We've got warehouse customers who can't find drivers for the night shift. They want a driverless reach truck that someone can still climb into, sit sideways and drive by hand. It has to take 2,000 kg on 800 x 1,200 mm pallets up to 6 m, lower them to the floor between its legs, and set a whole pallet down in a rack in front of the legs. Forks should swap to ISO 2328 class 2. We'd build about 300 a year.

The sites are indoors on level concrete. Doors are 3.1 m high. Keep it under 1.55 m wide and under 3.2 m long with a pallet on board. Weight with battery should be 3.5 t. By hand it should do 3 m/s, and it should lift a full load at 0.25 m/s or better. It runs on 48 V because customers own the chargers, and one person must be able to get at the whole battery without a crane. It needs to satisfy ISO 3691-4 for driverless trucks and ISO 22915-3 for stability.

I'm aiming at €60,000 a truck in parts and labour, with no more than €100,000 spent once on tooling. We're a plate and welding shop with a bit of machining. Our mill takes pieces up to about 300 mm. The only bigger machine is a router that can manage light cuts. Tell me plainly what you can't hit.

---

**What the brief loads**

A 1,200 mm pallet puts its centre 600 mm from the fork face. Reached out, that centre lies 948 mm ahead of the load axle, so the load tips the truck with 2,000 kg x 0.948 m = 1,896 kg m. This case sizes the ballast. Full height sizes the mast.

**Decisions**

1. **The whole mast reaches.** It rolls 600 mm on a carriage between the legs. That puts the pallet's rear face 348 mm ahead of the load axle, 50 mm past the foremost part of the legs. A scissor on the fork carriage would leave the mast's weight further back. But a scissor of some 250 kg would have to be lifted, adding 2 x 2,450 N / 3,927 mm² = 12 bar to main rams that already need about 145 of their rated 160. It also couldn't move the battery. The moving mast costs ballast instead.

2. **Three mast stages.** Two moving stages of 1,990 mm and a free lift of 1,960 bring the forks' top from 65 to 6,005 mm. Closed height is 2,750. A two-stage mast would rise 2,970 per stage. With the same 640 mm of overlap its uprights would be 3,610 long, too tall for the doors.

3. **Load wheels beside the rails.** The legs stand 910 mm apart for an 800 pallet. The width limit leaves room for 100 mm wheels outside the 180 x 60 x 15 channels. Wheels of 340 mm under the rails would lift the rails' centre from 185 to about 440 mm, and the battery with it. On the 45 mm stub axle, 27 kN x 39 mm / 8,946 mm³ gives 118 MPa.

4. **The reach stroke draws the battery out.** The 24 cells stand in a tray that lies across the truck and is only 414 mm deep, which keeps the truck short. Two pins lock the carrier to the legs. Moved to their inner holes, they hitch it to slotted lugs on the reach carriage. The slots take up 102 mm, then the carriage draws the battery 498 mm, clear of the console above it.

5. **Ballast low and at the tail.** The mass target forbids spare weight, so two 50 mm plates go behind the skirt, where a kilogram has a long lever: 0.14 x 0.79 x 0.10 m x 7,850 = 87 kg. More lies in the bumper and the far corner. About 500 kg should stay on the drive wheel reached out, an estimate to be weighed. Two anti-tip pads stand 20 mm off the floor and land at about 3 degrees of heel.

**Axes: need against supply**

- **Traction.** Rolling 6,000 kg at a coefficient of 0.02 takes 1,180 N, or 3.9 kW at 3.3 m/s. The motor gives 6.5 kW. At 3,700 rpm and 20:1, the 343 mm wheel runs 3.3 m/s.
- **Steering.** With an estimated 22 kN on a 135 mm tyre, turning on the spot takes 0.5 x 22,000 x 0.135 / 4 = 370 N m. The servo, through 55:1 and 110/20 teeth, is rated at 450. A four-point slewing bearing carries the gearbox.
- **Lift.** Both the two 50 mm main rams and the 70 mm free ram need about 0.63 l/s for 0.32 m/s at the forks. At 145 bar that is 9.1 kW of oil power from a 12 kW motor. The free ram needs about 130 bar, so the forks rise before the mast.
- **Mast rollers.** The load's moment is 19.6 kN x 0.923 m = 18.1 kN m. Over rollers 463 mm apart, two a side, that is 20 kN each, or about 24 with the carriage's own weight and sway. Doublers of 10 mm back the webs at the open track ends. The reach carriage's front rollers carry more: 19.6 kN x 1.433 m / 0.545 m / 2 = 25.8 kN each from the load alone. The rollers' rating must be checked against that plus the mast's weight.
- **Tilt.** 19.6 kN x 0.733 m / 0.635 m = 22.6 kN on two 50 mm rams, or 58 bar.
- **Reach.** The 50/30 cylinder draws in with 20 kN at 160 bar. Sliding the 945 kg battery takes about 2.3 kN at a friction of 0.25.
- **Sideshift.** The cylinder's rod is also the shaft on which the fork frame hangs, with 55 mm each way.
- **Forks.** 9,810 N x 622 mm / 33,750 mm³ = 181 MPa in each 100 x 45 shank.

**Seeing and stopping**

Two laser scanners hang under the bumper's shelf at the drive end, and one stands on the far leg's tip. A roof lidar locates the truck, and a camera between the forks finds the pallet. Height and reach encoders limit the speed: 0.5 m/s with the forks above 2 m, and 0.15 m/s reached out. Stops cut the hydraulics at once and the drive at standstill, or after 2 s at the latest.

**Hoses and cables**

Five lines cross the reach stroke on two folding arms of 450 mm. Their ends are 860 mm apart at full reach, so the arms never straighten. Near the mast's top, lines turn over two pulleys with a groove radius of 90 mm, the least that the free ram's DN12 hose allows. Clamps hold both ends of each reeved hose.

**Making 300 a year**

- **Frame, carriage and mast:** S355 plate, laser- or plasma-cut, tapped in jigs and welded. Ballast, console and bumper are S235. No dies are needed, which serves the tooling limit.
- **Rails and uprights:** sawn from rolled mast profiles, which are drawn as one plain channel.
- **Pivot ears:** 273 mm high to fit the mill. Each gusset is a separate plate, since together they would be 338.
- **Drive plate:** the slewing bearing's seat is faced only 2 mm deep on the router, before welding. A stiff jig ring has to keep it flat within 0.1 mm, which the first welded frame must show. Otherwise the seat must be faced after welding.
- **Wheel hub and drive rim:** sand-cast ductile iron with draft, then turned.
- **Ring gear and pinion:** C45, hobbed and induction-hardened.
- **Covers:** vacuum-formed ABS. Injection tools for three covers this large would eat the tooling budget. The covers hang 2.5 mm clear of the steel, because formed shells stray.
- **Oil tank:** rotationally moulded HDPE.
- **Hose pulleys, slides and line clamps:** acetal, turned or routed.
- **Bought:** motors, gearbox, slewing bearing, cylinders, valves, chains, mast rollers, forks, cells, tyres, seat, sensors and controllers.

**Assembly and service**

1. Weld and paint the chassis, then fit the load wheels.
2. Fit hydraulics and power panel. Raise the drive unit from below and lower the motors from above.
3. Fit floor, covers, seat and console.
4. Slide the battery in and pin it.
5. Gauge the tracks, shim and press on the rollers, and nest carriage, inner, middle and outer mast. Screwed blocks shut the upper ends of the two moving stages' tracks.
6. Bolt the mast to the reach carriage and roll it in from the leg tips.
7. Hang the fork frame and forks, then fit bumper and sensors. Fill, bleed and calibrate.

The motor cover unscrews with the seat, and the pump lifts out with its hoses on.

**Check against the brief**

- **2,000 kg to 6 m:** height met at 6,005 mm over the forks, so the highest rack beam must lie some 150 mm lower. Load missed at the top: 2,000 kg to 5.4 m, then 1,950 kg. More ballast at the tail must win back the 50 kg. How much has to be worked out with the mast's bending at 6 m, and it adds to the mass. It must also keep out of the rear scanners' sight. Loads wider than 830 mm stop on the frame's sides and lose 200 kg.
- **Pallet between the legs and ahead of them:** met, 800 mm in a gap of 910, and 50 mm past the legs when reached out. The fork frame must be near its middle before it sinks between the legs.
- **Doors:** met, 2,750 mm of 3,100.
- **Width:** met, 1,374 mm of 1,550, over the floor-line projectors.
- **Length with pallet:** met, 2,883 mm of 3,200.
- **Mass 3.5 t:** missed. The estimate is about 4.0 t, the price of the reaching mast and its ballast. The ballast is only some 260 kg of it: 87 behind the skirt, 60 in the bumper and 115 in the far corner. Can your customers live with 4.0 t, or would you give up load at full reach for 3.7 t at best?
- **3 m/s by hand:** met, 3.3 m/s by gearing and power. The driver sits sideways as asked, with the pedals in front of the seat.
- **Lift speed:** 0.32 m/s calculated, to be tested under load.
- **48 V, and battery without a crane:** met, with 24 cells of 2 V. Drawn out, the tray is 872 - 664 = 208 mm clear of the console.
- **Fork interchange:** to be tested. The height of 407 mm over the bars, the notches and the lips of 16 mm plate are class 2. Lips of 15 mm plate would give the forks 1 mm more play.
- **ISO 22915-3:** to be tested. By sum it stands a 4.2% slope at 6 m with 1,950 kg where 4% is asked, a thin margin. If the test uses it up, the tail needs still more ballast. Sideways and unladen, a wheel lifts at 25% where 28% is asked, so the anti-tip pads must hold it.
- **ISO 3691-4:** to be tested. The rear scanners hang from the shelf's underside and look about 193 - 60 = 133 mm above the floor, so they meet a 200 mm lying test piece. Standing on the shelf they would look over it, at 265 mm. Only a downward-looking camera with a stop output would then cover that, and nothing shows that it is reliable enough to guard people. The tail plates, rounded to 1,545 mm, stand in the scanners' plane, but the two lines of sight past them cross only 1,545 / cos 3.7° - 1,545 = 3 mm behind them. Along each side the bumper's tabs hide a strip that widens forward, to 1,835 x 40 / 288 - 30 = 225 mm at the load axle. The test has to show whether a turn can catch someone there. If it can, the scanners must move some 50 mm outward, which the width limit allows. Moving the tabs alone would not do, since the skirt would still hide some 135 mm there.
- **€60,000 a truck and €100,000 of tooling:** not costed. Cut plate, rolled profiles, formed covers and bought drives serve both. Before release the parts, patterns, moulds and jigs must be priced, and the shop hours for 300 a year worked out.

The model that follows doesn't have the added ballast yet. That holds up only the full rating at 6 m.

design.py (build123d, millimetres) builds the pieces and their assembly, and ends with product, the parts list, where each made piece names the folder of its shop programs. Its other words: bodies: what moves as one, the first standing still; joins: how the copies of a body hold; joints: a tree, each at 0 in the pose drawn; stops: copies that meet at the end of a range; loops: pins that close a linkage; couples: gears, screws, belts and cables; rolls: how it runs on the floor; cables: drawn only; order: each copy with the way it comes from, and how far; show: about six seconds of the product at work; along: threaded on before the wire is fixed; carries: the load of its use; yearly: how many are made in a year; spec: the ratings, loads, sizes and flows of such a product; drives: what moves each axis; tools: tool points with their payload. Part 1 of 6:

FILE: design.py
"""Driverless side-seated reach truck, 2000 kg, lift 6 m. x runs from the load axle to the drive end; the forks point to -x."""
import math
from functools import cache

from build123d import *


# Chassis
HALF, CLEAR, LEG_TOP = 625, 75, 285  # half width, ground clearance, top of the legs
REAR_X, REAR_R, REAR_ANGLE, CORNER_R = 1730, 1405, 22, 135  # the drive end in plan
LAND = (HALF - CORNER_R - (REAR_R - CORNER_R) * math.sin(math.radians(REAR_ANGLE))) / math.cos(math.radians(REAR_ANGLE))
CORNER_X = REAR_X - REAR_R + (REAR_R - CORNER_R) * math.cos(math.radians(REAR_ANGLE)) - LAND * math.sin(math.radians(REAR_ANGLE))
SKIRT_T, WALL_T, PANEL_T, SEAM = 15, 8, 3, 0.2  # SEAM: the gap of a weld on a rolled face
EDGE_BREAK, PANEL_BREAK = 0.3, 0.4  # cut edges that a hand meets are dressed at the bench, where a plate is too large to tumble
INNER = HALF - SKIRT_T
BULK_X, BULK_T, WAIST = 1168, 15, 1125  # bulkhead, and the top of the body
BAY_X = BULK_X + BULK_T
BELLY_T, WEB_Y, WEB_T, DRIVE_Z, DRIVE_T = 40, 240, 15, 485, 25
WEIGHT_X, WEIGHT_T, WEIGHT_PLATES = 1455, 30, 8  # the counterweight
TAIL_DEEP, TAIL_Y, TAIL_T, TAIL_PLATES, BUMPER_PLATES = 140, 395, 50, 2, 2  # more of it under the shelf and in the bumper
SKID_AT, SKID_L, SKID_T, SKID_CLEAR = (1480, 430), 160, 25, 20  # the anti-tip pads
BELLY_TOP, DRIVE_TOP = CLEAR + BELLY_T, DRIVE_Z + DRIVE_T
CHANNEL_W, CHANNEL_H, CHANNEL_T = 180, 60, 15  # rails and mast uprights
RAIL_Y, RAIL_Z, RAIL_TIP = 515, 185, -170
LEG_Y, LEG_T, SOLE_T = RAIL_Y - CHANNEL_H, 10, 15
SOLE_Z = RAIL_Z - CHANNEL_W / 2 - SOLE_T
TONGUE_Y, TONGUE_X, SOLE_FLARE = RAIL_Y - 4, 50, 60  # sole and top run on along the rail, past the end of the leg's box
WHEEL_D, WHEEL_W, RIM_D, ARCH_R, ARCH_T = 340, 100, 280, 180, 8
AXLE_Z = WHEEL_D / 2
SILL, FLOOR_T = 522, 6
ROOF_X, ROOF_R, ROOF_SPLIT, RIM_Z, ROOF_TOP, ROOF_Z, ROOF_T = 950, 300, 1250, 2040, 2160, 2140, 10
ROOF_BAR_GAP = 1.5  # between each end of a roof bar and the rolled rim
POST_S, WINDOW_S, WINDOW_Z = (500, 700), (555, 634), (1565, 1975)  # along the wall from the rear centre line
POST_TUBE, POST_FOOT = 50, 930
GROMMET_D, TUBE_EXITS, SKIRT_EXIT, SOLE_HOLE = 22, (1070, 1700, 1808, 2090), (420, 160), (260, 560)  # where cables pass
POST_X, POST_Y = (c + (CORNER_R - SKIRT_T - POST_TUBE / 2 - 0.1) * f(math.radians(14)) for c,
                  f in ((CORNER_X, math.sin), (HALF - CORNER_R, math.cos)))
TOWER_X, TOWER_W, TOWER_TOP = 1580, 120, 2400
SCREEN_X, SCREEN_Z = (1180, CORNER_X - 2), (1615, 1825)
CONSOLE_X, DECK_Z, DECK_T, CONSOLE_TOP_T, CONSOLE_RIM = 872, 925, 6, 4, 22
DECK_TOP = DECK_Z + DECK_T
DASH_Y, DASH_X, DASH_TOP, ARMREST_TOP, SHELL = -290, 1490, 1285, 1230, 4
STAND_Y, STAND_T, STAND_L = (-540, -340), 6, 84  # the steering column's stand
COVER_STEP, COVER_TOP, COVER_GAP = 785, 895, 2.5  # the covers hang on their posts, clear of the steel by more than a formed shell strays
SHELF_Z, SHELF_T, SHELF_X, SHELF_Y, BUMPER_TOP, TAB_X = 193, 12, 1935, 672, 271, 1440
TAB_T, TAB_SHIM = 8, 2
STOP_BUTTON, RESET_BUTTON = (1020, 1074), (928, 972)
LAMP_DIPS, LAMP_PIVOT = (72, 72, 60), 38  # degrees below level: the lines lie 700 from the sides and 1250 from the rear
LEG_SCANNER, LEG_SHELF_T, TRACK_Z = (-240, 550), 12, RAIL_Z - CHANNEL_W / 2 + CHANNEL_T  # on the tip of the far leg
GUARD_T, GUARD_Y, GUARD_Z, GUARD_HOLE, GUARD_FEET, FOOT_T = 6, 390, (ARMREST_TOP + 6, 2110), 8, 200, 4  # the clear screen before the mast

# Battery: 24 cells, 5 PzS, in a tray as long as DIN 43531 C
TRAY_X, TRAY_Y, TRAY_Z, TRAY_T, TRAY_END_T = (748, 1162), 612, (315, 910), 6, 5
CELL_X, CELL_Y, CELL_Z, POLE_X = 198, 101, 545, 55
PLUG_AT, LEAD_D, LEAD_Y, LEAD_Z = (410, 1000), 15, 585, (1010, 975)  # the battery plug, and where the truck's leads pass the bulkhead
# The carrier slides on the legs. Two pins lock it to them; moved to their inner holes, they hitch it to slots on the reach carriage, whose full
# stroke draws it out to 2 before its stops and pushes it home again.
CARRIER_T, SLIDE_Y, SLIDE_W, SLIDE_SCREWS, DRAW_OUT = 10, 492, 60, (770, 950, 1130), 500
CARRIER_Z, HORN_X, HORN_Y, HORN_T = TRAY_Z[0] - CARRIER_T, (692, TRAY_X[0] - 2), (403, TRAY_Y + 1), 30
PIN_D, PIN_X, LOCK_Y, HITCH_Y, PIN_L = 20, 715, 570, 421, TRAY_Z[0] + HORN_T - LEG_TOP + LEG_T
KEEL_X, KEEL_Y, KEEL_T = (770, 1160), LEG_Y - 13, 12  # the bars that guide the carrier between the legs

# Drive unit
DRIVE_X, DRIVE_D, DRIVE_W = 1500, 343, 135
SLEW_D, SLEW_H, FACED_D, FACED = 310, 35, 330, 2  # the slewing bearing, and the face that is milled for it, flat within 0.1
MODULE, RING_TEETH, PINION_TEETH, BACKLASH, RING_T = 3, 110, 20, 0.2, 25
RING_Z = DRIVE_Z + FACED - SLEW_H - RING_T
STEER_Y = MODULE * (RING_TEETH + PINION_TEETH) / 2
LAY_Y, SPUR_RATIO, GEAR_RATIO = -110, 3, 20
MOTOR_D, TRACTION_H, PUMP_H, BRAKE_H, PUMP_AT = 210, 290, 330, 60, (1450, 410)
PANEL_Y, PANEL_Z, COOLER_T = (0, 590), (530, 835), 10
TANK_X, TANK_Y, TANK_H, TANK_WALL, TANK_CORNER = (1290, 1600), (-570, -340), 350, 5, (40, 60)
DUCT_Y, DUCT_DEEP, DUCT_T = (-372, -268), 42, 2
SEAT_X, SEAT_POSTS = 1410, [(x, y) for x in (1320, 1578) for y in (130, 330)]

# Two folding arms carry the hoses and cables over the reach stroke
GRIP_Y, GRIP_T, GRIP_W, GRIP_Z = -130, 10, 64, (158, 290)
LOOP_X, LOOP_L, LOOP_W, LOOP_T, CLAMP_AT = (830, 1090), 450, 32, 12, 150  # the pivots on reach carriage and bulkhead; the arms
LOOP_BUSH, LOOP_PLAY = (12, 16, 16), 0.1  # bore, outside and length
LOOP_Z = [122 + k * ((LOOP_T + LOOP_BUSH[2]) / 2 + LOOP_PLAY) for k in range(4)]  # undersides of bracket, front arm, rear arm and lug
CLAMP_W, CLAMP_H, CLAMP_T, CLAMP_LINES = 36, 97, 10, [(18, 28), (11, 47), (11, 62), (8, 76), (5, 87)]  # diameter and height of each line
GRIP_LINES = [(d, round(LOOP_Z[2] + LOOP_T + z)) for d, z in CLAMP_LINES]

# Reach carriage and mast
REACH, REACH_Y, REACH_T, REACH_Z, REACH_ROLLERS = 600, 425, 25, (100, 270), (540, 1085)
FRONT_BEAM, PUSH_BEAM, REAR_BEAM, REAR_T, REACH_CYLINDER, REACH_BASE, BUMP_Y = 740, 880, 1115, 15, (-300, 170), 1650, 390
ROLLER_D, ROLLER_GAP = CHANNEL_W - 2 * CHANNEL_T - 0.4, 5
ROLLER_SEAT, ROLLER_SHIM = 7, 2  # the shims behind each roller are packed from 0 to 4 thick, for 0.2 of side play at each web
MAST_X, MAST_L, OUTER_L = 575, 2630, 2655
MAST_FRONT, MAST_BACK = MAST_X - CHANNEL_W / 2, MAST_X + CHANNEL_W / 2
OUTER_Y, MIDDLE_Y, INNER_Y, CARRIAGE_Y = (350 - k * (CHANNEL_H + ROLLER_GAP) for k in range(4))
OUTER_Z, MIDDLE_Z, INNER_Z, STAGE_ROLLERS = 95, 115, 120, (72, 535)
MAIN_LIFT, FREE_LIFT, RAISED = 1990, 1960, 340  # RAISED: the forks above their lowest place
RAM_X, RAM_Y, HEAD_Z, HEAD_TOP, SHEAVE_Z, SHEAVE_R, TOP_TIE_X = 700, 255, 2455, 2695, 2580, 65, 726
DOUBLER_T, DOUBLER_W, DOUBLER_L = 10, 132, 360  # on the webs at the tracks' open ends
MAST_FOOT_T, STAY_Z, STAY_T, RAM_LUG = 25, 2100, 15, 50  # the stays keep the main rams from buckling
OUTER_TIE_Z, BAND_Z, BAND_T, BAND_SLOPE, PAD_T, CHEEK_T = 1300, 2385, 30, 27, 25, 20
MAST_SHIM = 3  # picked from 1 to 5 thick, to the gap that the two weldments leave
CHEEK_Y = OUTER_Y + PAD_T + MAST_SHIM
LUG_Z, LUG_T, LOST_MOTION = CARRIER_Z - 25, 20, REACH - DRAW_OUT + 2  # the draw lugs, and how far they run before they take the battery along
INNER_SOLE_Z, INNER_FOOT_Z, INNER_TIE_Z, TIE_T, FOOT_GUSSET = 200, 330, 1380, 30, (100, 20)
FREE_X, FREE_TOP, FREE_SHEAVE_Z, FREE_CHAIN_Y, FREE_LUG_Y = 585, 1700, 1810, 70, 95
CHAIN_PITCH, CHAIN_H, CHAIN_W = 19.05, 18, 30.8  # leaf chain BL644, ISO 4347 LH1244, as wide as its pins
ANCHOR_UP, ANCHOR_H, ANCHOR_END = 60, 120, -TIE_T - 26  # over its plate; the bare thread under the block takes up 50 of stretch
STOP_T, STOP_Z, STOP_R = 25, MAST_L - 20, ROLLER_D / 2 + 1.2  # the blocks that shut the tracks' upper ends
GUIDE_X, GUIDE_Z, GUIDE_R = 795, 1440, 50
HOSE_X, HOSE_Y, HOSE_R = 810, 150, 90  # the hose pulleys on the middle mast
# A rail behind the mast keeps the lines off the battery, and clamps on the outer tie take the pull of their reeved lengths
TIE_X, HOSE_RAIL_T, HOSE_RAIL_Z, HOSE_CLAMP_Z = (RAM_X + 36, GUIDE_X, GUIDE_X + 45), 6, (340, 930), (400, 890)
HOSE_CLAMP_L, HOSE_CLAMP_H, HOSE_CLAMP_T, HOSE_CLAMP_SCREWS = 66, 19, 15, (-26, 26)
LIFT_HOSE_D, LIFT_HOSE_BEND, LIFT_HOSE_Y = 20, 90, HOSE_Y - 19  # the free ram's feed, DN12
HOSE_LINES = {"Hose clamp": [(11, -13), (8, 0), (11, 13)], "Lift clamp": [(5, -13), (LIFT_HOSE_D, 4)]}  # diameter and place of each line
LIFT_CLAMP_Y = LIFT_HOSE_Y - HOSE_LINES["Lift clamp"][1][1]
# Clamps on two brackets of the inner mast, and one on the carriage, hold the other ends of the reeved lengths
LINE_BRACKET_X, LINE_BRACKET_Y, LINE_BRACKET_FOOT, LINE_CLAMP_Z = RAM_X + 17, (25 - HOSE_Y, LIFT_CLAMP_Y), 40, 477

# Fork carriage
CARRIAGE_Z, CARRIAGE_ROLLERS, CROSS_X, CROSS_Y, ANCHOR_BAR_Z, GUSSET_Z = (440, 1200), (530, 1030), 455, 315, 575, 860
LOWER_CROSS_TOP = ANCHOR_BAR_Z + 45
PIVOT_X, PIVOT_Z, PIVOT_D, BUSH_D, TILT_Z, TILT_Y, TILT = 385, 1130, 80, 95, 495, 88, (-2, 4)
TILT_X, TILT_BASE, TILT_EYE, DIMPLE = 397, 551, 45, 4
EAR_Y, ARM_Y, PLATE_T, SHIFT, SHIFT_Y, SIDE_T, FRAME_Z = 290, 262, 25, 55, 415, 10, (440, 1220)
SHIFT_BORE, SHIFT_ROD, SHIFT_PORT, CAP_D, CAP_DEEP, ROD_SHIM = 65, 50, 340, 36, 16, 2
SIDE_X, SIDE_SLOT_X = (105, 340), 255  # the sides reach past the forks' shanks; a pallet of 800 passes between them
SIDE_EYES, SIDE_LUG = [(x, 480) for x in (146, 256)], (190, 830)
SHIELD_X, SHIELD_Z, SHIELD_T, SHIELD_SCREWS = (350, 475), (760, 1200), 3, [(366, 870), (366, 1186)]  # over the gap that the sideshift shuts
BACKREST_Z, BACKREST_W, BACKREST_T = (890, 1200), 40, 12
FORK_FACE, FORK_T, FORK_W, FORK_L, FORK_Y, FORK_Z = 252, 45, 100, 1150, 230, 360
BAR_X, BAR_Z, BAR_H, LIP_T, LIP_H = FORK_FACE + FORK_T, FORK_Z + 76, 407, 16, 13  # ISO 2328 class 2A
LOWER_T, UPPER_W, UPPER_H, UPPER_WALL, WELD_ROOM = 20, 60, 100, 8, 10  # each bar stands back from the hooks, for the fillet on its lip
BAR_TOP, BAR_BACK = BAR_Z + BAR_H, BAR_X + LIP_T + LOWER_T
UPPER_X, UPPER_Z = BAR_X + LIP_T + UPPER_W / 2, BAR_TOP - LIP_H - WELD_ROOM - UPPER_H / 2
WEAR_X, WEAR_T, PAD_BAR_T, PAD_BAR_TOP, KEEPER_Y = BAR_BACK + 0.2, 16, 25, 562, 225
ARM_X = WEAR_X + WEAR_T + PAD_BAR_T
KEEPER_L, KEEPER_W, KEEPER_T, KEEPER_LIP = ARM_X - BAR_X - 3, 60, 15, (LIP_T - 4, 15)
CAMERA_AT, CAMERA_T, SENSOR_Z = (127, FORK_Z + 24), 6, UPPER_Z - UPPER_H / 2  # the camera looks through the pallet, from behind the forks' way
FORK_TIP, TIP_SLOT, TIP_EYE = FORK_FACE - FORK_L, (100, 16), (90, 7.5)
NOTCH_W, NOTCH_DEEP, LOCK_X, LOCK_L = 16, 8, BAR_X + LIP_T / 2 + 0.25, 35  # ISO 2328 class 2 notches, and the dog points that fill them

# Interface board and its plugs
BOARD_L, BOARD_W, BOARD_T, STANDOFF = 120, 80, 1.6, 12
LAMP_PLUGS, SUPPLY_PLUG, CAN_PLUG = [(14 * k - 42, 33) for k in range(7)], (-40, -33), (40, -33)

# Turned pieces: (diameter, z) outside and inside
ROLLER_STUD = [(23, -12), (24.8, -11), (24.8, 0), (78, 0), (78, ROLLER_SEAT - ROLLER_SHIM), (60.02, ROLLER_SEAT - ROLLER_SHIM), (60.02, 37),
               (58, 38)], []
BRAKE_PILOT, BRAKE_PORT = 90, 121
STUB_AXLE = [(110, 0), (110, 8), (BRAKE_PILOT, 8), (BRAKE_PILOT, 12), (56, 12), (56, 16), (45.01, 16), (45.01, 81.5), (43, 82.5)], []
AXLE_SPACER = [(56, 0), (56, 17)], [(45.4, 0), (45.4, 17)]
END_WASHER = [(58, 0), (58, 5), (56, 6)], [(17.5, 0), (17.5, 6)]
HUB_CAP = [(98, 0), (100.08, 2), (100.08, 8), (124, 8), (124, 12), (108, 18)], [(90, 0), (90, 13), (0, 13)]
GROOVE = 32.5  # 1.05 times the chain's pins
SHEAVE = ([(138, -20), (140, -19), (140, -GROOVE / 2), (112, -GROOVE / 2), (112, GROOVE / 2), (140, GROOVE / 2), (140, 19), (138, 20)],
          [(72, -20), (72, -15), (79.98, -15), (79.98, 19), (82, 20)])
SHEAVE_PIN = [(37, -80), (39.97, -78), (39.97, 0), (78, 0), (78, 7), (76, 8)], []
HEAD_PIN = [(37, -220), (39.97, -218), *SHEAVE_PIN[0][2:]], []
HOSE_SHEAVE = [(50, -44.5), (50, -26), (140, -26), (140, -20), (118, -20), (118, 20), (140, 20), (140, 26), (50, 26), (50, 44.5)], [(42, -44.5),
        (40.2, -43.5), (40.2, 43.5), (42, 44.5)]
PIVOT_BUSH = [(110, -2.3), (110, 0), (BUSH_D + 0.05, 0), (BUSH_D + 0.05, 23), (BUSH_D - 1, 25)], [(PIVOT_D + 2, -2.3), (PIVOT_D + 0.25, -1.3),
        (PIVOT_D + 0.25, 24), (PIVOT_D + 2, 25)]
GUIDE_STUB = [(18, -8), (19.8, -7), (19.8, 0), (36, 0), (36, 5), (24.9, 5), (24.9, 44.5), (23, 45.5)], []
GUIDE_PULLEY = [(120, 0), (120, 3), (2 * GUIDE_R, 3), (2 * GUIDE_R, 37), (120, 37), (120, 40)], [(27, 0), (25.1, 1), (25.1, 39), (27, 40)]
HOSE_PULLEY = [(220, 0), (220, 3), (2 * HOSE_R, 3), (2 * HOSE_R, 37), (220, 37), (220, 40)], GUIDE_PULLEY[1]
ROD_CAP = ([(CAP_D - 2, -SIDE_T - CAP_DEEP), (CAP_D - 0.04, 1 - SIDE_T - CAP_DEEP), (CAP_D - 0.04, 0), (70, 0), (70, 7), (68, 8)],
           [(21, -SIDE_T - CAP_DEEP), (21, 8)])
SLEW_BORE, SLEW_RECESS, RECESS_T, MOTOR_SPIGOT, SLEEVE_D = 170, 240, 4, 150, 190
SLEEVE_H = DRIVE_T - FACED - 1
CENTRING_RING = ([(SLEW_RECESS - 0.04, -RECESS_T), (SLEW_RECESS - 0.04, 0), (SLEEVE_D, 0), (SLEEVE_D, SLEEVE_H - 1), (SLEEVE_D - 2, SLEEVE_H)],
                 [(MOTOR_SPIGOT + 0.04, -RECESS_T), (MOTOR_SPIGOT + 0.04, SLEEVE_H - 1), (MOTOR_SPIGOT + 2, SLEEVE_H)])
RING_BLANK = [(MODULE * (RING_TEETH + 2), 0), (MODULE * (RING_TEETH + 2), RING_T)], [(SLEW_BORE + 2, 0), (SLEW_BORE, 1),
        (SLEW_BORE, RING_T - 1), (SLEW_BORE + 2, RING_T)]
PINION_BLANK = [(MODULE * (PINION_TEETH + 2), 0), (MODULE * (PINION_TEETH + 2), 29)], [(23, 0), (22.03, 0.5), (22.03, 28.5), (23, 29)]
HUB_Z, HUB_WEB, HUB_BOSS, DRUM_D, HUB_SEAT = (5, 105), (58, 82), (14, 98), 240, 100
HUB_BORE = [(HUB_SEAT + 2, 14), (HUB_SEAT - 0.01, 15), (HUB_SEAT - 0.01, 41), (90, 41), (90, 58), (HUB_SEAT - 0.01, 58), (HUB_SEAT - 0.01, 97),
            (HUB_SEAT + 2, 98)]
RIM_DISC, RIM_BORE, RIM_INSIDE, TYRE_PILOT = (-30, -10), 80.1, 244, 16
TYRE_GRIP = 0.08  # a tyre's band is bought 0.6 under its seat, and is drawn as stretched onto it


# ---------------------------------------------------------------- sketches and features

ADD, CUT = Mode.ADD, Mode.SUBTRACT
UP, DOWN, NEAR, FAR, FORE, AFT = (0, 0, 1), (0, 0, -1), (0, -1, 0), (0, 1, 0), (-1, 0, 0), (1, 0, 0)


def outline(corners):
    """A face through corners (u, v) or (u, v, radius)."""
    points, edges, ends = [Vector(c[0], c[1]) for c in corners], [], []
    for k, c in enumerate(corners):
        here = points[k]
        back, on = (points[k - 1] - here).normalized(), (points[(k + 1) % len(points)] - here).normalized()
        radius, half = c[2] if len(c) > 2 else 0, math.radians(back.get_angle(on)) / 2
        reach = radius / math.tan(half)
        ends.append((here + back * reach, here + (back + on).normalized() * (radius / math.sin(half) - radius) if radius else here,
                     here + on * reach))
    for before, (first, middle, last) in zip(ends[-1:] + ends, ends):
        if (first - before[2]).length > 1e-6:
            edges.append(Edge.make_line(before[2], first))
        if (last - first).length > 1e-6:
            edges.append(Edge.make_three_point_arc(first, middle, last))
    face = Face(Wire(edges))
    return face if face.normal_at().Z > 0 else -face


class Strip:
    """Sheet that is folded or rolled about lines along z.

    Its middle leaves start toward heading; runs are lengths and (inside radius, angle to the left). s counts along the flat blank.
    """

    def __init__(self, t, start, heading, runs, s=0):
        self.t, self.legs, self.first = t, [], s
        point = Vector(*start)
        for run in runs:
            radius, turn = run if isinstance(run, tuple) else (0, 0)
            k = 0.38 if radius <= t else 0.43 if radius <= 3 * t else 0.5
            length = math.radians(abs(turn)) * (radius + k * t) if turn else run
            self.legs.append((s, length, point, heading, radius, turn, k))
            s, heading = s + length, heading + turn
            point = self.at(s)
        self.last = s

    def at(self, s, z=0, left=0):
        s0, length, point, heading, radius, turn, _ = next((leg for leg in self.legs if s <= leg[0] + leg[1] + 1e-9), self.legs[-1])
        way = lambda angle: Vector(math.cos(math.radians(angle)), math.sin(math.radians(angle)))
        if not turn:
            return point + way(heading) * (s - s0) + way(heading + 90) * left + Vector(0, 0, z)
        arm = math.copysign(radius + self.t / 2, turn)
        return point + way(heading + 90) * arm + way(heading + turn * (s - s0) / length + 90) * (left - arm) + Vector(0, 0, z)

    def station(self, point):
        """Where a point over one of the flats lies on the blank."""
        spots = [(leg[0] + (point - leg[2]).dot(Vector(math.cos(math.radians(leg[3])), math.sin(math.radians(leg[3])))), leg)
                 for leg in self.legs if not leg[5]]
        return min((s for s, leg in spots if leg[0] <= s <= leg[0] + leg[1]), key=lambda s: (self.at(s, point.Z) - point).length), point.Z

    def section(self, a, b, z, half):
        """The sheet's cross-section from s = a to b."""
        marks = [a, *(leg[0] for leg in self.legs[1:] if a + 1e-3 < leg[0] < b - 1e-3), b]
        rows = [[self.at(s, z, left) for s in (p, (p + q) / 2, q)] for left in (half, -half) for p, q in zip(marks, marks[1:])]
        sides = [Edge.make_three_point_arc(p, q, r) if abs((q - p).cross(r - p).Z) > 1e-6 else Edge.make_line(p, r) for p, q, r in rows]
        return Face(Wire(sides + [Edge.make_line(self.at(s, z, half), self.at(s, z, -half)) for s in (a, b)]))

    def cut_face(self, edge):
        """The face that the laser leaves along an edge of the blank, once the sheet is formed."""
        flat, half = [edge @ (k / 30) for k in range(31)], self.t / 2 + 0.5
        left, right = ([self.at(p.X, p.Y, way) for p in flat] for way in (half, -half))
        if all(abs(p.Y - flat[0].Y) < 1e-7 for p in flat):
            return self.section(*sorted((flat[0].X, flat[-1].X)), flat[0].Y, half)
        if all((a - b - left[0] + right[0]).length < 1e-7 for a, b in zip(left, right)):
            return Face.extrude(Edge.make_line(left[0], left[-1]) if edge.geom_type == GeomType.LINE else Edge.make_three_point_arc(left[0], left[15],
                    left[-1]), right[0] - left[0])
        return Face.make_surface_from_curves(*(Edge.make_spline(row, parameters=list(range(31))) for row in (left, right)))

    def formed(self, blank):
        """The blank (a face in s and z) as it comes off the brake or the rolls."""
        box, rim = blank.bounding_box(), blank.outer_wire()
        band = Solid.extrude(self.section(box.min.X - 5, box.max.X + 5, box.min.Y - 5, self.t / 2), (0, 0, box.size.Y + 10))
        band = max(band.split(Shell([self.cut_face(e) for e in rim.edges()]), Keep.ALL), key=lambda p: p.bounding_box(optimal=False).min.Z)
        for wire in blank.inner_wires():
            if all(e.geom_type == GeomType.CIRCLE for e in wire.edges()) and len(wire.edges()) == 1:
                centre = wire.edge().arc_center
                face = self.at(centre.X, centre.Y, self.t)
                band = (band - Solid.make_cylinder(wire.edge().radius, 2 * self.t, Plane(face, z_dir=self.at(centre.X, centre.Y) - face))).solid()
            else:
                band = max(band.split(Shell([self.cut_face(e) for e in wire.edges()]), Keep.ALL), key=lambda p: p.volume)
        return band


def rect(u, v, r=0):
    return outline([(u[0], v[0], r), (u[1], v[0], r), (u[1], v[1], r), (u[0], v[1], r)])


def span(half, middle=0):
    return middle - half, middle + half


def both(corners):
    """Corners (u, v) of the half with v above 0, and their mirror images."""
    return corners + [(c[0], -c[1], *c[2:]) for c in reversed(corners)]


def grid(u, v):
    return [(a, b) for a in span(u) for b in span(v)]


def ring(d, count, start=0):
    return [(d / 2 * math.cos(math.radians(start + 360 * k / count)), d / 2 * math.sin(math.radians(start + 360 * k / count))) for k in range(count)]


def discs(d, spots):
    return [Face(Wire.make_circle(d / 2, Plane((*spot, 0)))) for spot in spots]


def pierced(face, *openings):
    return face.cut(*openings).faces()[0]


def plan(inset, x, r=0):
    """The drive end seen from above, inset from the skirt, from x to the rear."""
    half, slope = HALF - inset, math.radians(REAR_ANGLE)
    apex = REAR_X - REAR_R + (REAR_R - inset) / math.cos(slope)
    corner = apex - half * math.tan(slope)
    return outline([(x, -half, r), (corner, -half, CORNER_R - inset), (apex, 0, REAR_R - inset), (corner, half, CORNER_R - inset), (x, half, r)])


def girth(inset, t, x):
    """A sheet round the drive end, from x on the near side to x on the far side; s is 0 on the centre line."""
    corner = (CORNER_R - inset - t, 90 - REAR_ANGLE)
    words = t, (x, -HALF + inset + t / 2), 0, [CORNER_X - x, corner, LAND, (REAR_R - inset - t, 2 * REAR_ANGLE), LAND, corner, CORNER_X - x]
    return Strip(*words, -Strip(*words).last / 2)


def block(x, y, z, r=0, mode=ADD, on=Plane.XY):
    extrude(on * Pos(0, 0, z[0]) * rect(x, y, r), z[1] - z[0], mode=mode)


def rods(d, z, spots=((0, 0),), mode=ADD, on=Plane.XY):
    add([on * Solid.make_cylinder(d / 2, z[1] - z[0], Plane((*spot, z[0]))) for spot in spots], mode=mode)


def holes(d, spots):
    with Locations(*spots):
        Hole(d / 2)


def break_edges(part, t, other_side=None):
    """Chamfers the cut edges along both faces of a sheet, but not its round holes."""
    normals = {}
    for face in part.faces():
        for edge in face.edges():
            normals.setdefault(edge, []).append(face.normal_at(edge @ 0.5))
    sharp = [edge for edge, pair in normals.items() if pair[0].get_angle(pair[-1]) > 45 and not edge.is_closed]
    across_sheet = lambda edge: abs(edge.length - t) < 0.01
    chamfer([edge for edge in sharp if not across_sheet(edge)], EDGE_BREAK, other_side)


def half_section(outside, inside=()):
    """Half the section of a round piece, from rows of (diameter, z)."""
    inside = list(inside) or [(0, outside[0][1])]
    inside += [(0, outside[-1][1])] * (inside[-1][1] < outside[-1][1])
    corners = [(d / 2, z) for d, z in [*outside, *reversed(inside)]]
    return Plane.XZ * outline([c for k, c in enumerate(corners) if c != corners[k - 1]])


def spin(outside, inside=(), mode=ADD, on=Plane.XY):
    revolve(on * half_section(outside, inside), Axis(on.origin, on.z_dir), mode=mode)


def gear_face(teeth):
    """Involute teeth of 20 degrees with the root fillets that a hob leaves, the first on +x."""
    pitch = MODULE * teeth / 2
    base, root, tip = pitch * math.cos(math.radians(20)), pitch - 1.25 * MODULE, pitch + MODULE
    involute = lambda r: math.tan(a := math.acos(min(base / r, 1))) - a
    flank = lambda r: (math.pi * MODULE / 2 - BACKLASH) / 2 / pitch + involute(pitch) - involute(r)
    start, edges = max(base, root), []
    for k in range(teeth):
        point = lambda r, a: Vector(r * math.cos(2 * math.pi * k / teeth + a), r * math.sin(2 * math.pi * k / teeth + a))
        for way in (-1, 1):
            edges.append(Edge.make_three_point_arc(*(point(r, way * flank(r)) for r in (start, (2 * start + tip) / 3, tip))))
            edges += [Edge.make_line(*(point(r, way * flank(start)) for r in (root, start)))] if start > root else []
        edges.append(Edge.make_three_point_arc(*(point(tip, a * flank(tip)) for a in (-1, 0, 1))))
        edges.append(Edge.make_three_point_arc(*(point(root, a) for a in (flank(start), math.pi / teeth, 2 * math.pi / teeth - flank(start)))))
    face = Face(Wire(edges))
    return face.fillet_2d(MODULE * (0.45 if start > root else 0.25), [v for v in face.vertices() if math.hypot(v.X, v.Y) < root + 0.01])


def pillow(low, high, r):
    """A body with round edges: all within r of the loft between two faces."""
    core = Solid.make_loft([low.outer_wire(), high.outer_wire()], ruled=True)
    return core.offset_3d(None, r, kind=Kind.ARC)


def frame(origin, z=UP, x=AFT):
    return Location(Plane(origin, x_dir=x, z_dir=z))


def level(z):
    """For a plate drawn from above, with its underside at z."""
    return Location((0, 0, z))


def levels(z, t):
    """For a plate drawn on the far side: turned over on the near side, and as drawn."""
    return [frame((0, 0, z + t), DOWN), level(z)]


def side(y):
    """For a plate drawn from the side, with its far face at y."""
    return frame((0, y, 0), NEAR)


def sides(y, t):
    """For a pair of such plates with their inner faces at -y and y."""
    return [side(-y), side(y + t)]


def across(x):
    """For a plate drawn from the drive end, with its fork side at x."""
    return frame((x, 0, 0), AFT, FAR)


def outward(x, y, z):
    """A near and a far place whose z points out of the truck."""
    return [frame((x, -y, z), NEAR), frame((x, y, z), FAR, FORE)]


def channels(y, z):
    """A near and a far upright, open toward each other, with their backs at y."""
    return [frame((MAST_X, -y, z)), frame((MAST_X, y, z), UP, FORE)]


# ---------------------------------------------------------------- rolled and folded sheets

SKIRT, WALL, BODY_PANEL = girth(0, SKIRT_T, 120), girth(SKIRT_T - WALL_T, WALL_T, BULK_X), girth(SKIRT_T - WALL_T - PANEL_T - SEAM, PANEL_T, BULK_X)
REAR_RIM = girth(SKIRT_T - WALL_T, WALL_T, ROOF_SPLIT)
FRONT_RIM = Strip(WALL_T, (ROOF_SPLIT, -INNER - WALL_T / 2), 180, [(ROOF_R - WALL_T, -90), 2 * (INNER + WALL_T - ROOF_R), (ROOF_R - WALL_T, -90)])
ARCH_FROM, ARCH_SWEEP = -28, 190
ARCH = Strip(ARCH_T, ring(2 * ARCH_R + ARCH_T, 1, ARCH_FROM)[0], ARCH_FROM + 90, [(ARCH_R, ARCH_SWEEP)])
DECK = Strip(DECK_T, (BULK_X, DECK_Z + DECK_T / 2), 180, [BULK_X - CONSOLE_X - DECK_T - 8, (8, -90), WAIST - DECK_TOP - 8])
SCREEN_BACK = Strip(4, (-INNER - 6, SCREEN_Z[0]), 90, [SCREEN_Z[1] - SCREEN_Z[0] - 9, (5, -90), 85])
BAND_RUNS = [40, (194, 57), 10, (1394, 36), 10, (194, 57), 40]
BAND_HALF = Strip(6, (0, 0), 15, BAND_RUNS)
BUMPER_X = 1855
BAND = Strip(6, (BUMPER_X - 3 - BAND_HALF.at(BAND_HALF.last / 2).X, -BAND_HALF.at(BAND_HALF.last / 2).Y), 15, BAND_RUNS)
DUCT = Strip(DUCT_T, (BAY_X, DUCT_Y[0] + DUCT_T / 2), 0, [DUCT_DEEP - 2 * DUCT_T, (DUCT_T, 90), DUCT_Y[1] - DUCT_Y[0] - 4 * DUCT_T, (DUCT_T, 90),
        DUCT_DEEP - 2 * DUCT_T])
STAND_LEG = DASH_TOP - SHELL - WAIST - 2 * STAND_T
STAND = Strip(STAND_T, (STAND_Y[0] + STAND_T / 2, WAIST), 90, [STAND_LEG, (STAND_T, -90), STAND_Y[1] - STAND_Y[0] - 4 * STAND_T, (STAND_T, -90),
        STAND_LEG])
STRAP_Y = -435
STRAP = Strip(2, (TANK_X[0] - 30, BELLY_TOP + 1), 0, [25, (3, 90), TANK_H - 25, (20, -90), TANK_X[1] - TANK_X[0] - 40, (20, -90), TANK_H - 25,
        (3, 90), 25])
SCREEN_FOOT = Strip(FOOT_T, (ROOF_X + 2 * FOOT_T + 34, ARMREST_TOP + FOOT_T / 2), 180, [34, (FOOT_T, -90), 30])

# ---------------------------------------------------------------- where each copy stands

DRIVE = Location((DRIVE_X, 0, 0))
HUBS = outward(0, RAIL_Y, AXLE_Z)
DRIVE_AXLE = frame((DRIVE_X, 0, DRIVE_D / 2), FAR, FORE)
TRACTION, PUMP, STEERING = DRIVE * level(DRIVE_TOP), Location((*PUMP_AT, DRIVE_TOP)), Location((DRIVE_X, STEER_Y, DRIVE_TOP))
ROLLERS = ([p for x in REACH_ROLLERS for p in outward(x, REACH_Y + REACH_T, RAIL_Z)]
           + [p for y, foot in ((MIDDLE_Y, MIDDLE_Z), (INNER_Y, INNER_Z)) for z in STAGE_ROLLERS for p in outward(MAST_X, y, foot + z)]
           + [p for z in CARRIAGE_ROLLERS for p in outward(MAST_X, CARRIAGE_Y, z)])
SHEAVES = [frame((RAM_X, y, SHEAVE_Z), AFT, FAR) for y in span(RAM_Y)] + outward(FREE_X, FREE_CHAIN_Y, FREE_SHEAVE_Z)
RAMS, FREE_RAM = [Location((RAM_X, y, OUTER_Z)) for y in span(RAM_Y)], Location((FREE_X, 0, INNER_FOOT_Z + TIE_T))
REACH_RAM, TILT_RAMS, SHIFT_RAM = frame((REACH_BASE, *REACH_CYLINDER), FORE, FAR), [frame((TILT_BASE, y, TILT_Z), FORE, FAR)
        for y in span(TILT_Y)], frame((PIVOT_X, 0, PIVOT_Z), NEAR)
STANDING_CHAINS = [frame((RAM_X, y, OUTER_TIE_Z + TIE_T), UP, FAR) for y in span(RAM_Y + SHEAVE_R)]
ANCHORS = ([frame((RAM_X, y, INNER_FOOT_Z + TIE_T), UP, FAR) for y in span(RAM_Y - SHEAVE_R)]
           + [Location((FREE_X + SHEAVE_R, y, INNER_TIE_Z + TIE_T)) for y in span(FREE_CHAIN_Y)]
           + [Location((FREE_X - SHEAVE_R, y, ANCHOR_BAR_Z + TIE_T)) for y in span(FREE_CHAIN_Y)])
GUIDES = [frame((GUIDE_X, -OUTER_Y, GUIDE_Z), FAR, FORE), frame((HOSE_X, -HOSE_Y, SHEAVE_Z), FAR, FORE), frame((HOSE_X, HOSE_Y, SHEAVE_Z), NEAR)]
TANK = Location((sum(TANK_X) / 2, sum(TANK_Y) / 2, BELLY_TOP))
TANK_HOLES = [(40, (100, 72)), (32, (-117, 70)), (50, (85, -42))]  # filler, suction, return
REACH_WIRE, FAN_AT, SENSOR_X = (185, 280), (1245, -110), DRIVE_X - STEER_Y
fold = lambda reach: math.degrees(math.acos((LOOP_X[1] - LOOP_X[0] + reach) / 2 / LOOP_L))
KNEE = sum(LOOP_X) / 2, GRIP_Y + LOOP_L * math.sin(math.radians(fold(0)))
LOOP_ARMS = [Location((LOOP_X[1], GRIP_Y, LOOP_Z[2]), (0, 0, 180 - fold(0))), Location((*KNEE, LOOP_Z[1]), (0, 0, 180 + fold(0)))]
LOOP_PIVOTS = [*LOOP_ARMS, Location((LOOP_X[0], GRIP_Y, LOOP_Z[0]), (0, 0, 180))]
CLAMP_X = CLAMP_AT, LOOP_L - CLAMP_AT, LOOP_X[0] - FRONT_BEAM - REACH_T - 15  # along rear arm, front arm and bracket
STAGES = channels(MIDDLE_Y, MIDDLE_Z) + channels(INNER_Y, INNER_Z)
SKIRT_EXITS = [frame(SKIRT.at(s, SKIRT_EXIT[1], -SKIRT_T / 2), SKIRT.at(s, 0, -1) - SKIRT.at(s), UP) for s in span(SKIRT_EXIT[0])]
PEDALS = [Location((x, -470, DRIVE_TOP + FLOOR_T)) for x in (1270, 1380, 1500)]
WHEEL_COLUMN = Location((1225, -410, DASH_TOP))
WHEEL_AXIS = WHEEL_COLUMN * Pos(30, 25, 45) * Rot(-20, 10, 0)
on_panel = lambda y, z: frame((BAY_X + COOLER_T, y, z), AFT, FAR)
on_deck = lambda x, y: Location((x, y, DECK_TOP))
on_bar = lambda y: frame((UPPER_X, y, SENSOR_Z), DOWN, FAR)
on_rail = lambda y: [frame((TIE_X[0] - HOSE_RAIL_T, y, z), UP, FAR) for z in HOSE_CLAMP_Z]
on_tie = lambda x, y: [frame((x, y, OUTER_TIE_Z + (TIE_T + HOSE_CLAMP_T) / 2), DOWN, FAR)]
on_bracket = lambda k: [frame((LINE_BRACKET_X, LINE_BRACKET_Y[k], LINE_CLAMP_Z), UP, FAR)]
ON_CARRIAGE = [frame((CROSS_X + (PLATE_T - HOSE_CLAMP_T) / 2, 0, LOWER_CROSS_TOP), AFT, FAR)]
LAMPS = [*outward(1290, INNER + WALL_T, 2090), frame((REAR_X - SKIRT_T + WALL_T, 0, 2102), AFT, FAR)]
GRIPS = [frame((BAY_X, GRIP_Y, sum(GRIP_Z) / 2), AFT, FAR), frame((BAY_X + GRIP_T, GRIP_Y, sum(GRIP_Z) / 2), FORE, NEAR)]
GRIP_SCREWS = [(GRIP_W - 12, z) for z in span(58)]
BOARD = on_deck(1030, 400)
COVER_POSTS = {"Dash post": [(1090, -490), (1090, -365)], "Armrest post": [(1010, -189), (1100, 530)]}

PLACE = {
    "Belly plate": [level(CLEAR)],
    "Bulkhead": [across(BULK_X)],
    "Leg tie": [level(SOLE_Z)],
    "Drive web": sides(WEB_Y, WEB_T),
    "Drive plate": [level(DRIVE_Z)],
    "Counterweight": [level(BELLY_TOP + k * WEIGHT_T) for k in range(WEIGHT_PLATES)],
    "Tail weight": [level(SHELF_Z - (k + 1) * TAIL_T) for k in range(TAIL_PLATES)],
    "Anti-tip pad": [Pos(SKID_AT[0]) * at for at in sides(SKID_AT[1], SKID_T)],
    "Cable grip": GRIPS,
    "Column stand": [across(0)],
    "Leg sole": levels(SOLE_Z, SOLE_T),
    "Leg top": levels(LEG_TOP - LEG_T, LEG_T),
    "Leg shelf": [level(TRACK_Z - LEG_SHELF_T)],
    "Loop lug": [level(LOOP_Z[3])],
    "Reach rail": [frame((RAIL_TIP, -RAIL_Y, RAIL_Z), AFT, DOWN), frame((RAIL_TIP, RAIL_Y, RAIL_Z), AFT, UP)],
    "Near arch": [Location((0, 0, AXLE_Z), (90, 0, 0))],
    "Far arch": [Location((0, 0, AXLE_Z), (90, 0, 0))],
    "Near skirt": [level(0)],
    "Far skirt": [level(0)],
    "Body wall": [level(0)],
    "Body panel": [level(0)],
    "Near post": [level(0)],
    "Far post": [level(0)],
    "Post tube": [Location((POST_X, y, POST_FOOT)) for y in span(POST_Y)],
    "Rear rim": [level(0)],
    "Front rim": [level(0)],
    "Roof plate": [level(ROOF_Z)],
    "Roof bar": [across(x) for x in (1330, 1440)],
    "Sensor tower": [Location((TOWER_X, 0, ROOF_Z + ROOF_T))],
    "Tower cap": [Location((TOWER_X, 0, TOWER_TOP))],
    "Grommet": [frame((POST_X - POST_TUBE / 2, y, z), FORE, FAR) for y in span(POST_Y) for z in TUBE_EXITS] + SKIRT_EXITS
               + [frame((BAY_X, LEAD_Y, z), AFT, FAR) for z in LEAD_Z] + [frame((*SOLE_HOLE, SOLE_Z), DOWN, FAR)],
    "Screen bracket": [across(0)],
    "Console tray": [side(0)],
    "Console side": sides(INNER, WALL_T),
    "Console top": [level(WAIST - CONSOLE_TOP_T)],
    "Dash shelf": [level(WAIST - DECK_T)],
    "Floor ledge": [level(DRIVE_TOP - 20)],
    "Cable duct": [level(0)],
    "Seat post": [Location((*p, DRIVE_TOP)) for p in SEAT_POSTS],
    **{name: [on_deck(*p) for p in spots] for name, spots in COVER_POSTS.items()},
    "Stub axle": HUBS,
    "Wheel brake": HUBS,
    "Wheel hub": HUBS,
    "Load tyre": HUBS,
    "Axle spacer": [p * level(41) for p in HUBS],
    "End washer": [p * level(83) for p in HUBS],
    "Hub cap": [p * level(HUB_BOSS[1] - 8) for p in HUBS],
    **dict.fromkeys(("Wheel bearing inner", "Wheel bearing outer"), [p * level(z) for z in (16, 58) for p in HUBS]),
    "Scanner shelf": [level(SHELF_Z)],
    "Bumper band": [level(0)],
    "Bumper top": [level(BUMPER_TOP - 6)],
    "Bumper weight": [level(SHELF_Z + SHELF_T + k * WEIGHT_T) for k in range(BUMPER_PLATES)],
    "Bumper tab": sides(HALF + TAB_SHIM, TAB_T),
    "Bumper shim": sides(HALF, TAB_SHIM),
    "Shelf gusset": [frame((REAR_X - REAR_R + math.sqrt(REAR_R ** 2 - (abs(y) - 4) ** 2) + SEAM, y + 4, SHELF_Z), NEAR)
                     for y in span(480)],
    "Safety scanner": [frame((1835, y, SHELF_Z), DOWN) for y in span(595)] + [Location((*LEG_SCANNER, TRACK_Z))],  # the rear pair hangs
    "Gearbox case": [DRIVE],
    "Input pinion": [DRIVE],
    "Lay shaft": [DRIVE * Pos(0, LAY_Y)],
    "Wheel shaft": [DRIVE_AXLE],
    "Drive rim": [DRIVE_AXLE],
    "Drive tyre": [DRIVE_AXLE],
    "Wheel nut": [DRIVE_AXLE * Pos(*p, RIM_DISC[1]) for p in ring(130, 5)],
    "Ring gear": [DRIVE * level(RING_Z) * Rot(0, 0, 90)],
    "Slewing inner": [DRIVE * level(RING_Z + RING_T)],
    "Slewing outer": [DRIVE * level(RING_Z + RING_T)],
    "Centring ring": [DRIVE * level(DRIVE_Z + FACED)],
    **dict.fromkeys(("Traction stator", "Traction foot shield", "Traction top shield", "Traction rotor"), [TRACTION]),
    **dict.fromkeys(("Parking brake", "Brake disc"), [TRACTION * level(TRACTION_H)]),
    **dict.fromkeys(("Steering motor", "Steering shaft"), [STEERING]),
    "Steering pinion": [Location((DRIVE_X, STEER_Y, RING_Z - 2)) * Rot(0, 0, 90 + 180 / PINION_TEETH)],
    "Large washer": [Location((DRIVE_X, STEER_Y, RING_Z - 4.5)), *[p * level(45.5) for p in GUIDES]],
    **dict.fromkeys(("Steering sensor", "Sensor pinion"), [Location((SENSOR_X, 0, DRIVE_TOP))]),
    **dict.fromkeys(("Pump stator", "Pump foot shield", "Pump top shield"), [PUMP]),
    "Gear pump": [PUMP * level(-10) * Rot(180, 0, 90)],
    "Oil tank": [TANK],
    "Tank stop": [side(TANK_Y[0] - SEAM), side(TANK_Y[1] + SEAM + 5)],
    "Tank strap": [side(STRAP_Y)],
    "Breather": [TANK * Pos(*TANK_HOLES[0][1], TANK_H)],
    "Tank elbow": [TANK * Pos(*TANK_HOLES[1][1], TANK_H) * Rot(0, 0, -70)],
    "Return filter": [TANK * Pos(*TANK_HOLES[2][1], TANK_H)],
    "Valve block": [frame((BAY_X, -455, 380), AFT, FAR)],
    "Brake actuator": [frame((1500, -WEB_Y - WEB_T, 400), NEAR)],
    "Horn": [frame((1380, -WEB_Y - WEB_T, 300), NEAR)],
    "Cooling plate": [across(BAY_X)],
    "Inverter": [on_panel(y, 655) for y in (90, 255)],
    "Steering controller": [on_panel(400, 610)],
    "Main fuse": [on_deck(960, 515)],
    "Fuse box": [on_panel(400, 735)],
    "Contactor": [on_panel(520, z) for z in (600, 740)],
    "Safety module": [frame((BAY_X, -45, 690), AFT, FAR)],
    "Battery plug": [frame((CONSOLE_X, *PLUG_AT), FORE, UP)],
    "Cooling fan": [Location((*FAN_AT, DRIVE_TOP))],
    "Floor plate": [level(DRIVE_TOP)],
    "Pedal base": PEDALS,
    "Pedal": PEDALS,
    "Motor cover": [level(0)],
    "Seat frame": [Location((SEAT_X, 0, COVER_TOP))],
    "Seat cushion": [Location((SEAT_X, 0, COVER_TOP))],
    "Converter": [on_deck(990, -490)],
    "Safety controller": [on_deck(990, -290)],
    "Navigation computer": [on_deck(1000, -50)],
    "Truck controller": [on_deck(1000, 200)],
    "Interface board": [BOARD * level(STANDOFF)],
    "Standoff": [BOARD * Pos(*p) for p in grid(BOARD_L / 2 - 5, BOARD_W / 2 - 5)],
    "Dash cover": [level(0)],
    "Armrest cover": [level(0)],
    "Mast screen": [across(ROOF_X - GUARD_T)],
    "Screen foot": [side(y) for y in span(GUARD_FEET)],
    "Steering column": [WHEEL_COLUMN],
    "Steering wheel": [WHEEL_AXIS],
    "Display": [Location((1085, -428, DASH_TOP))],
    "Joystick": [Location((1060, y, ARMREST_TOP)) for y in (-130, -30)],
    "Arm pad": [Location((1060, 300, ARMREST_TOP))],
    "Stop button": [*outward(STOP_BUTTON[0], INNER + WALL_T, STOP_BUTTON[1]), Location((1060, 80, ARMREST_TOP))],
    "Reset button": outward(RESET_BUTTON[0], INNER + WALL_T, RESET_BUTTON[1]),
    "Key switch": [Location((985, 110, ARMREST_TOP))],
    "Mode switch": [Location((985, 40, ARMREST_TOP))],
    "Direction switch": [Location((1110, -200, ARMREST_TOP))],
    "Horn button": [Location((1118, 25, ARMREST_TOP))],
    "Screen": [frame((sum(SCREEN_X) / 2 - 2, -INNER - 4, sum(SCREEN_Z) / 2 - 6), FAR, FORE)],
    "Signal tower": [Location((1335, -572, SCREEN_Z[1]))],
    "Projector foot": LAMPS,

    "Line projector": [at * level(LAMP_PIVOT) * Rot(dip, 0, 0) for at, dip in zip(LAMPS, LAMP_DIPS)],
    "Navigation lidar": [Location((TOWER_X, 0, TOWER_TOP + 8))],
    "Obstacle camera": [frame((TOWER_X + TOWER_W / 2, 0, 2300), AFT, FAR)],
    "Beacon": [Location((1672, 105, ROOF_Z + ROOF_T))],
    "Carrier slide": [Location((0, y, LEG_TOP)) for y in span(SLIDE_Y)],
    "Battery carrier": [level(CARRIER_Z)],
    "Carrier horn": levels(TRAY_Z[0], HORN_T),
    "Carrier guide": sides(KEEL_Y, KEEL_T),
    "Battery pin": [Location((PIN_X, y, TRAY_Z[0] + HORN_T)) for y in span(LOCK_Y)],
    "Battery switch": [Location((PIN_X + PIN_D / 2 + 3, y, LEG_TOP)) for y in span(LOCK_Y)],
    "Carrier cheek": sides(TRAY_Y + 1, 8),
    "Tray floor": [level(TRAY_Z[0])],
    "Tray front": [across(TRAY_X[0])],
    "Tray back": [across(TRAY_X[1] - TRAY_T)],
    "Tray end": sides(TRAY_Y - TRAY_END_T, TRAY_END_T),
    "Cell": [Location((sum(TRAY_X) / 2 + way * (CELL_X / 2 + 0.1), (k - 5.5) * (CELL_Y + 0.1), TRAY_Z[0] + TRAY_T)) for way in (-1, 1)
             for k in range(12)],
    "Bump stop": [frame((BULK_X, y, RAIL_Z), FORE, FAR) for y in span(BUMP_Y)],
    "Reach barrel": [REACH_RAM],
    "Reach rod": [REACH_RAM],
    "Reach side": sides(REACH_Y, REACH_T),
    "Front beam": [across(FRONT_BEAM)],
    "Push beam": [across(PUSH_BEAM)],
    "Rear beam": [across(REAR_BEAM)],
    "Mast cheek": sides(CHEEK_Y, CHEEK_T),
    "Cheek tie": levels(REACH_Z[1] - 30, 20),
    "Draw lug": levels(LUG_Z, LUG_T),
    "Loop bracket": LOOP_PIVOTS[2:],
    "Loop arm": LOOP_ARMS,
    "Loop bush": [at * level((LOOP_T - LOOP_BUSH[2]) / 2) for at in LOOP_PIVOTS],
    "Shoulder screw": [at * level((LOOP_T - LOOP_BUSH[2]) / 2 - LOOP_PLAY) for at in LOOP_PIVOTS],
    "Loop clamp": [at * frame((x - CLAMP_T / 2, 0, LOOP_T), AFT, FAR) for at, x in zip(LOOP_PIVOTS, CLAMP_X)],
    "Roller stud": ROLLERS,
    "Roller shim": [at * level(ROLLER_SEAT - ROLLER_SHIM) for at in ROLLERS],
    "Mast roller": ROLLERS,
    "Outer upright": channels(OUTER_Y, OUTER_Z),
    "Stage upright": STAGES,
    "Outer doubler": sides(OUTER_Y, DOUBLER_T),
    "Stage doubler": [at * side(0) for at in STAGES],
    "Mast stop": [at * side(CHANNEL_T + STOP_T) for at in STAGES],
    "Mast foot": [level(OUTER_Z - MAST_FOOT_T)],
    "Ram stay": levels(STAY_Z, STAY_T),
    "Foot pad": sides(OUTER_Y, PAD_T),
    "Mast shim": sides(OUTER_Y + PAD_T, MAST_SHIM),
    "Outer tie": [level(OUTER_TIE_Z)],
    "Hose rail": [across(TIE_X[0] - HOSE_RAIL_T)],
    "Hose clamp": on_rail(-HOSE_CLAMP_L / 2) + on_tie(TIE_X[2], HOSE_CLAMP_L / 2 + 1 - OUTER_Y) + on_bracket(0) + ON_CARRIAGE,
    "Lift clamp": on_rail(HOSE_CLAMP_L / 2) + on_tie(TIE_X[1], LIFT_CLAMP_Y) + on_bracket(1),
    "Top band": [Location((MAST_FRONT + 5, 0, BAND_Z), (0, BAND_SLOPE, 0))],
    "Band gusset": sides(OUTER_Y, 10),
    "Guide plate": [side(-OUTER_Y)],
    "Guide stub": GUIDES,
    "Guide pulley": [GUIDES[0] * level(5.2)],
    "Hose pulley": [p * level(5.2) for p in GUIDES[1:]],
    "Hose lug": sides(HOSE_Y, 10),
    "Middle foot": [level(MIDDLE_Z - 15)],
    "Ram head": levels(HEAD_Z, TIE_T),
    "Middle top tie": [across(TOP_TIE_X)],
    "Head arm": levels(HEAD_TOP - 20, 20),
    "Sheave lug": [frame((MAST_BACK, y, SHEAVE_Z), AFT, FAR) for y in span(RAM_Y)],
    "Sheave pin": [frame((TOP_TIE_X + 20, y, SHEAVE_Z), AFT, UP) for y in span(RAM_Y)],
    "Inner foot": [level(INNER_FOOT_Z)],
    "Inner sole": [level(INNER_SOLE_Z)],
    "Foot gusset": sides(*FOOT_GUSSET),
    "Line bracket": [Pos(0, y) * across(LINE_BRACKET_X) for y in LINE_BRACKET_Y],
    "Inner tie": [level(INNER_TIE_Z)],
    "Inner top tie": [across(MAST_BACK)],
    **dict.fromkeys(("Sheave", "Sheave bearing inner", "Sheave bearing outer"), SHEAVES),
    "Main barrel": RAMS,
    "Main rod": RAMS,
    "Free barrel": [FREE_RAM],
    "Free rod": [FREE_RAM],
    "Standing chain": STANDING_CHAINS,
    "Chain anchor": ANCHORS,
    "Nut M20": [p * level(-TIE_T - 18) for p in STANDING_CHAINS + ANCHORS] + [frame((PUSH_BEAM, *REACH_CYLINDER), FORE, FAR)],
    "Lock nut": STANDING_CHAINS + ANCHORS,
    "Crosshead": [Location((FREE_X, 0, FREE_TOP))],
    "Crosshead lug": [Pos(FREE_X, 0, FREE_SHEAVE_Z) * p for p in sides(FREE_LUG_Y, 15)],
    "Head pin": [frame((FREE_X, -FREE_LUG_Y - 15, FREE_SHEAVE_Z), NEAR, UP)],
    "Hose sheave": [frame((FREE_X, 0, FREE_SHEAVE_Z), NEAR)],
    "Wire encoder": [frame((BAY_X, *REACH_WIRE), AFT, FAR), Location((765, 0, OUTER_TIE_Z + TIE_T), (0, 0, 90)),
                     Location((694, 12, INNER_TIE_Z + TIE_T), (0, 0, 90)), on_bar(150)],
    "Roller plate": sides(CARRIAGE_Y - PLATE_T, PLATE_T),
    "Lower cross plate": [across(CROSS_X)],
    "Upper cross plate": [across(CROSS_X)],
    "Anchor bar": [level(ANCHOR_BAR_Z)],
    "Pivot ear": sides(EAR_Y, PLATE_T),
    "Ear gusset": sides(EAR_Y, PLATE_T),
    "Pivot bush": outward(PIVOT_X, EAR_Y, PIVOT_Z),
    "Tilt barrel": TILT_RAMS,
    "Tilt rod": TILT_RAMS,
    "Tilt pin": [frame((TILT_X, EAR_Y, TILT_Z), NEAR)],
    "Carriage valve": [frame((CROSS_X, 0, 1010), FORE, NEAR)],
    "Tilt arm": sides(ARM_Y, PLATE_T),
    "Pad bar": [across(ARM_X - PAD_BAR_T)],
    "Wear pad": [across(WEAR_X)],
    "Keeper": [Location((BAR_X + 3, y, PAD_BAR_TOP)) for y in span(KEEPER_Y)],
    "Shift barrel": [SHIFT_RAM],
    "Shift rod": [SHIFT_RAM],
    "Hose elbow": [frame((PIVOT_X, way * SHIFT_PORT, PIVOT_Z + PIVOT_D / 2 - 2), UP, (0, -way, 0)) for way in (-1, 1)],
    "Rod cap": outward(PIVOT_X, SHIFT_Y + SIDE_T, PIVOT_Z),
    "Rod shim": outward(PIVOT_X, SHIFT_Y - ROD_SHIM, PIVOT_Z),
    "Frame side": sides(SHIFT_Y, SIDE_T),
    "Side lug": levels(SIDE_LUG[1], 10),
    "Side shield": sides(SHIFT_Y + SIDE_T, SHIELD_T),
    "Upper bar": [frame((UPPER_X, -SHIFT_Y, UPPER_Z), FAR)],
    "Upper lip": [across(BAR_X)],
    "Lower bar": [across(BAR_X + LIP_T)],
    "Lower lip": [across(BAR_X)],
    "Backrest rail": [level(z) for z in BACKREST_Z],
    "Backrest slat": [Pos(0, y) * across(FORK_FACE) for y in (-300, -100, 100, 300)],
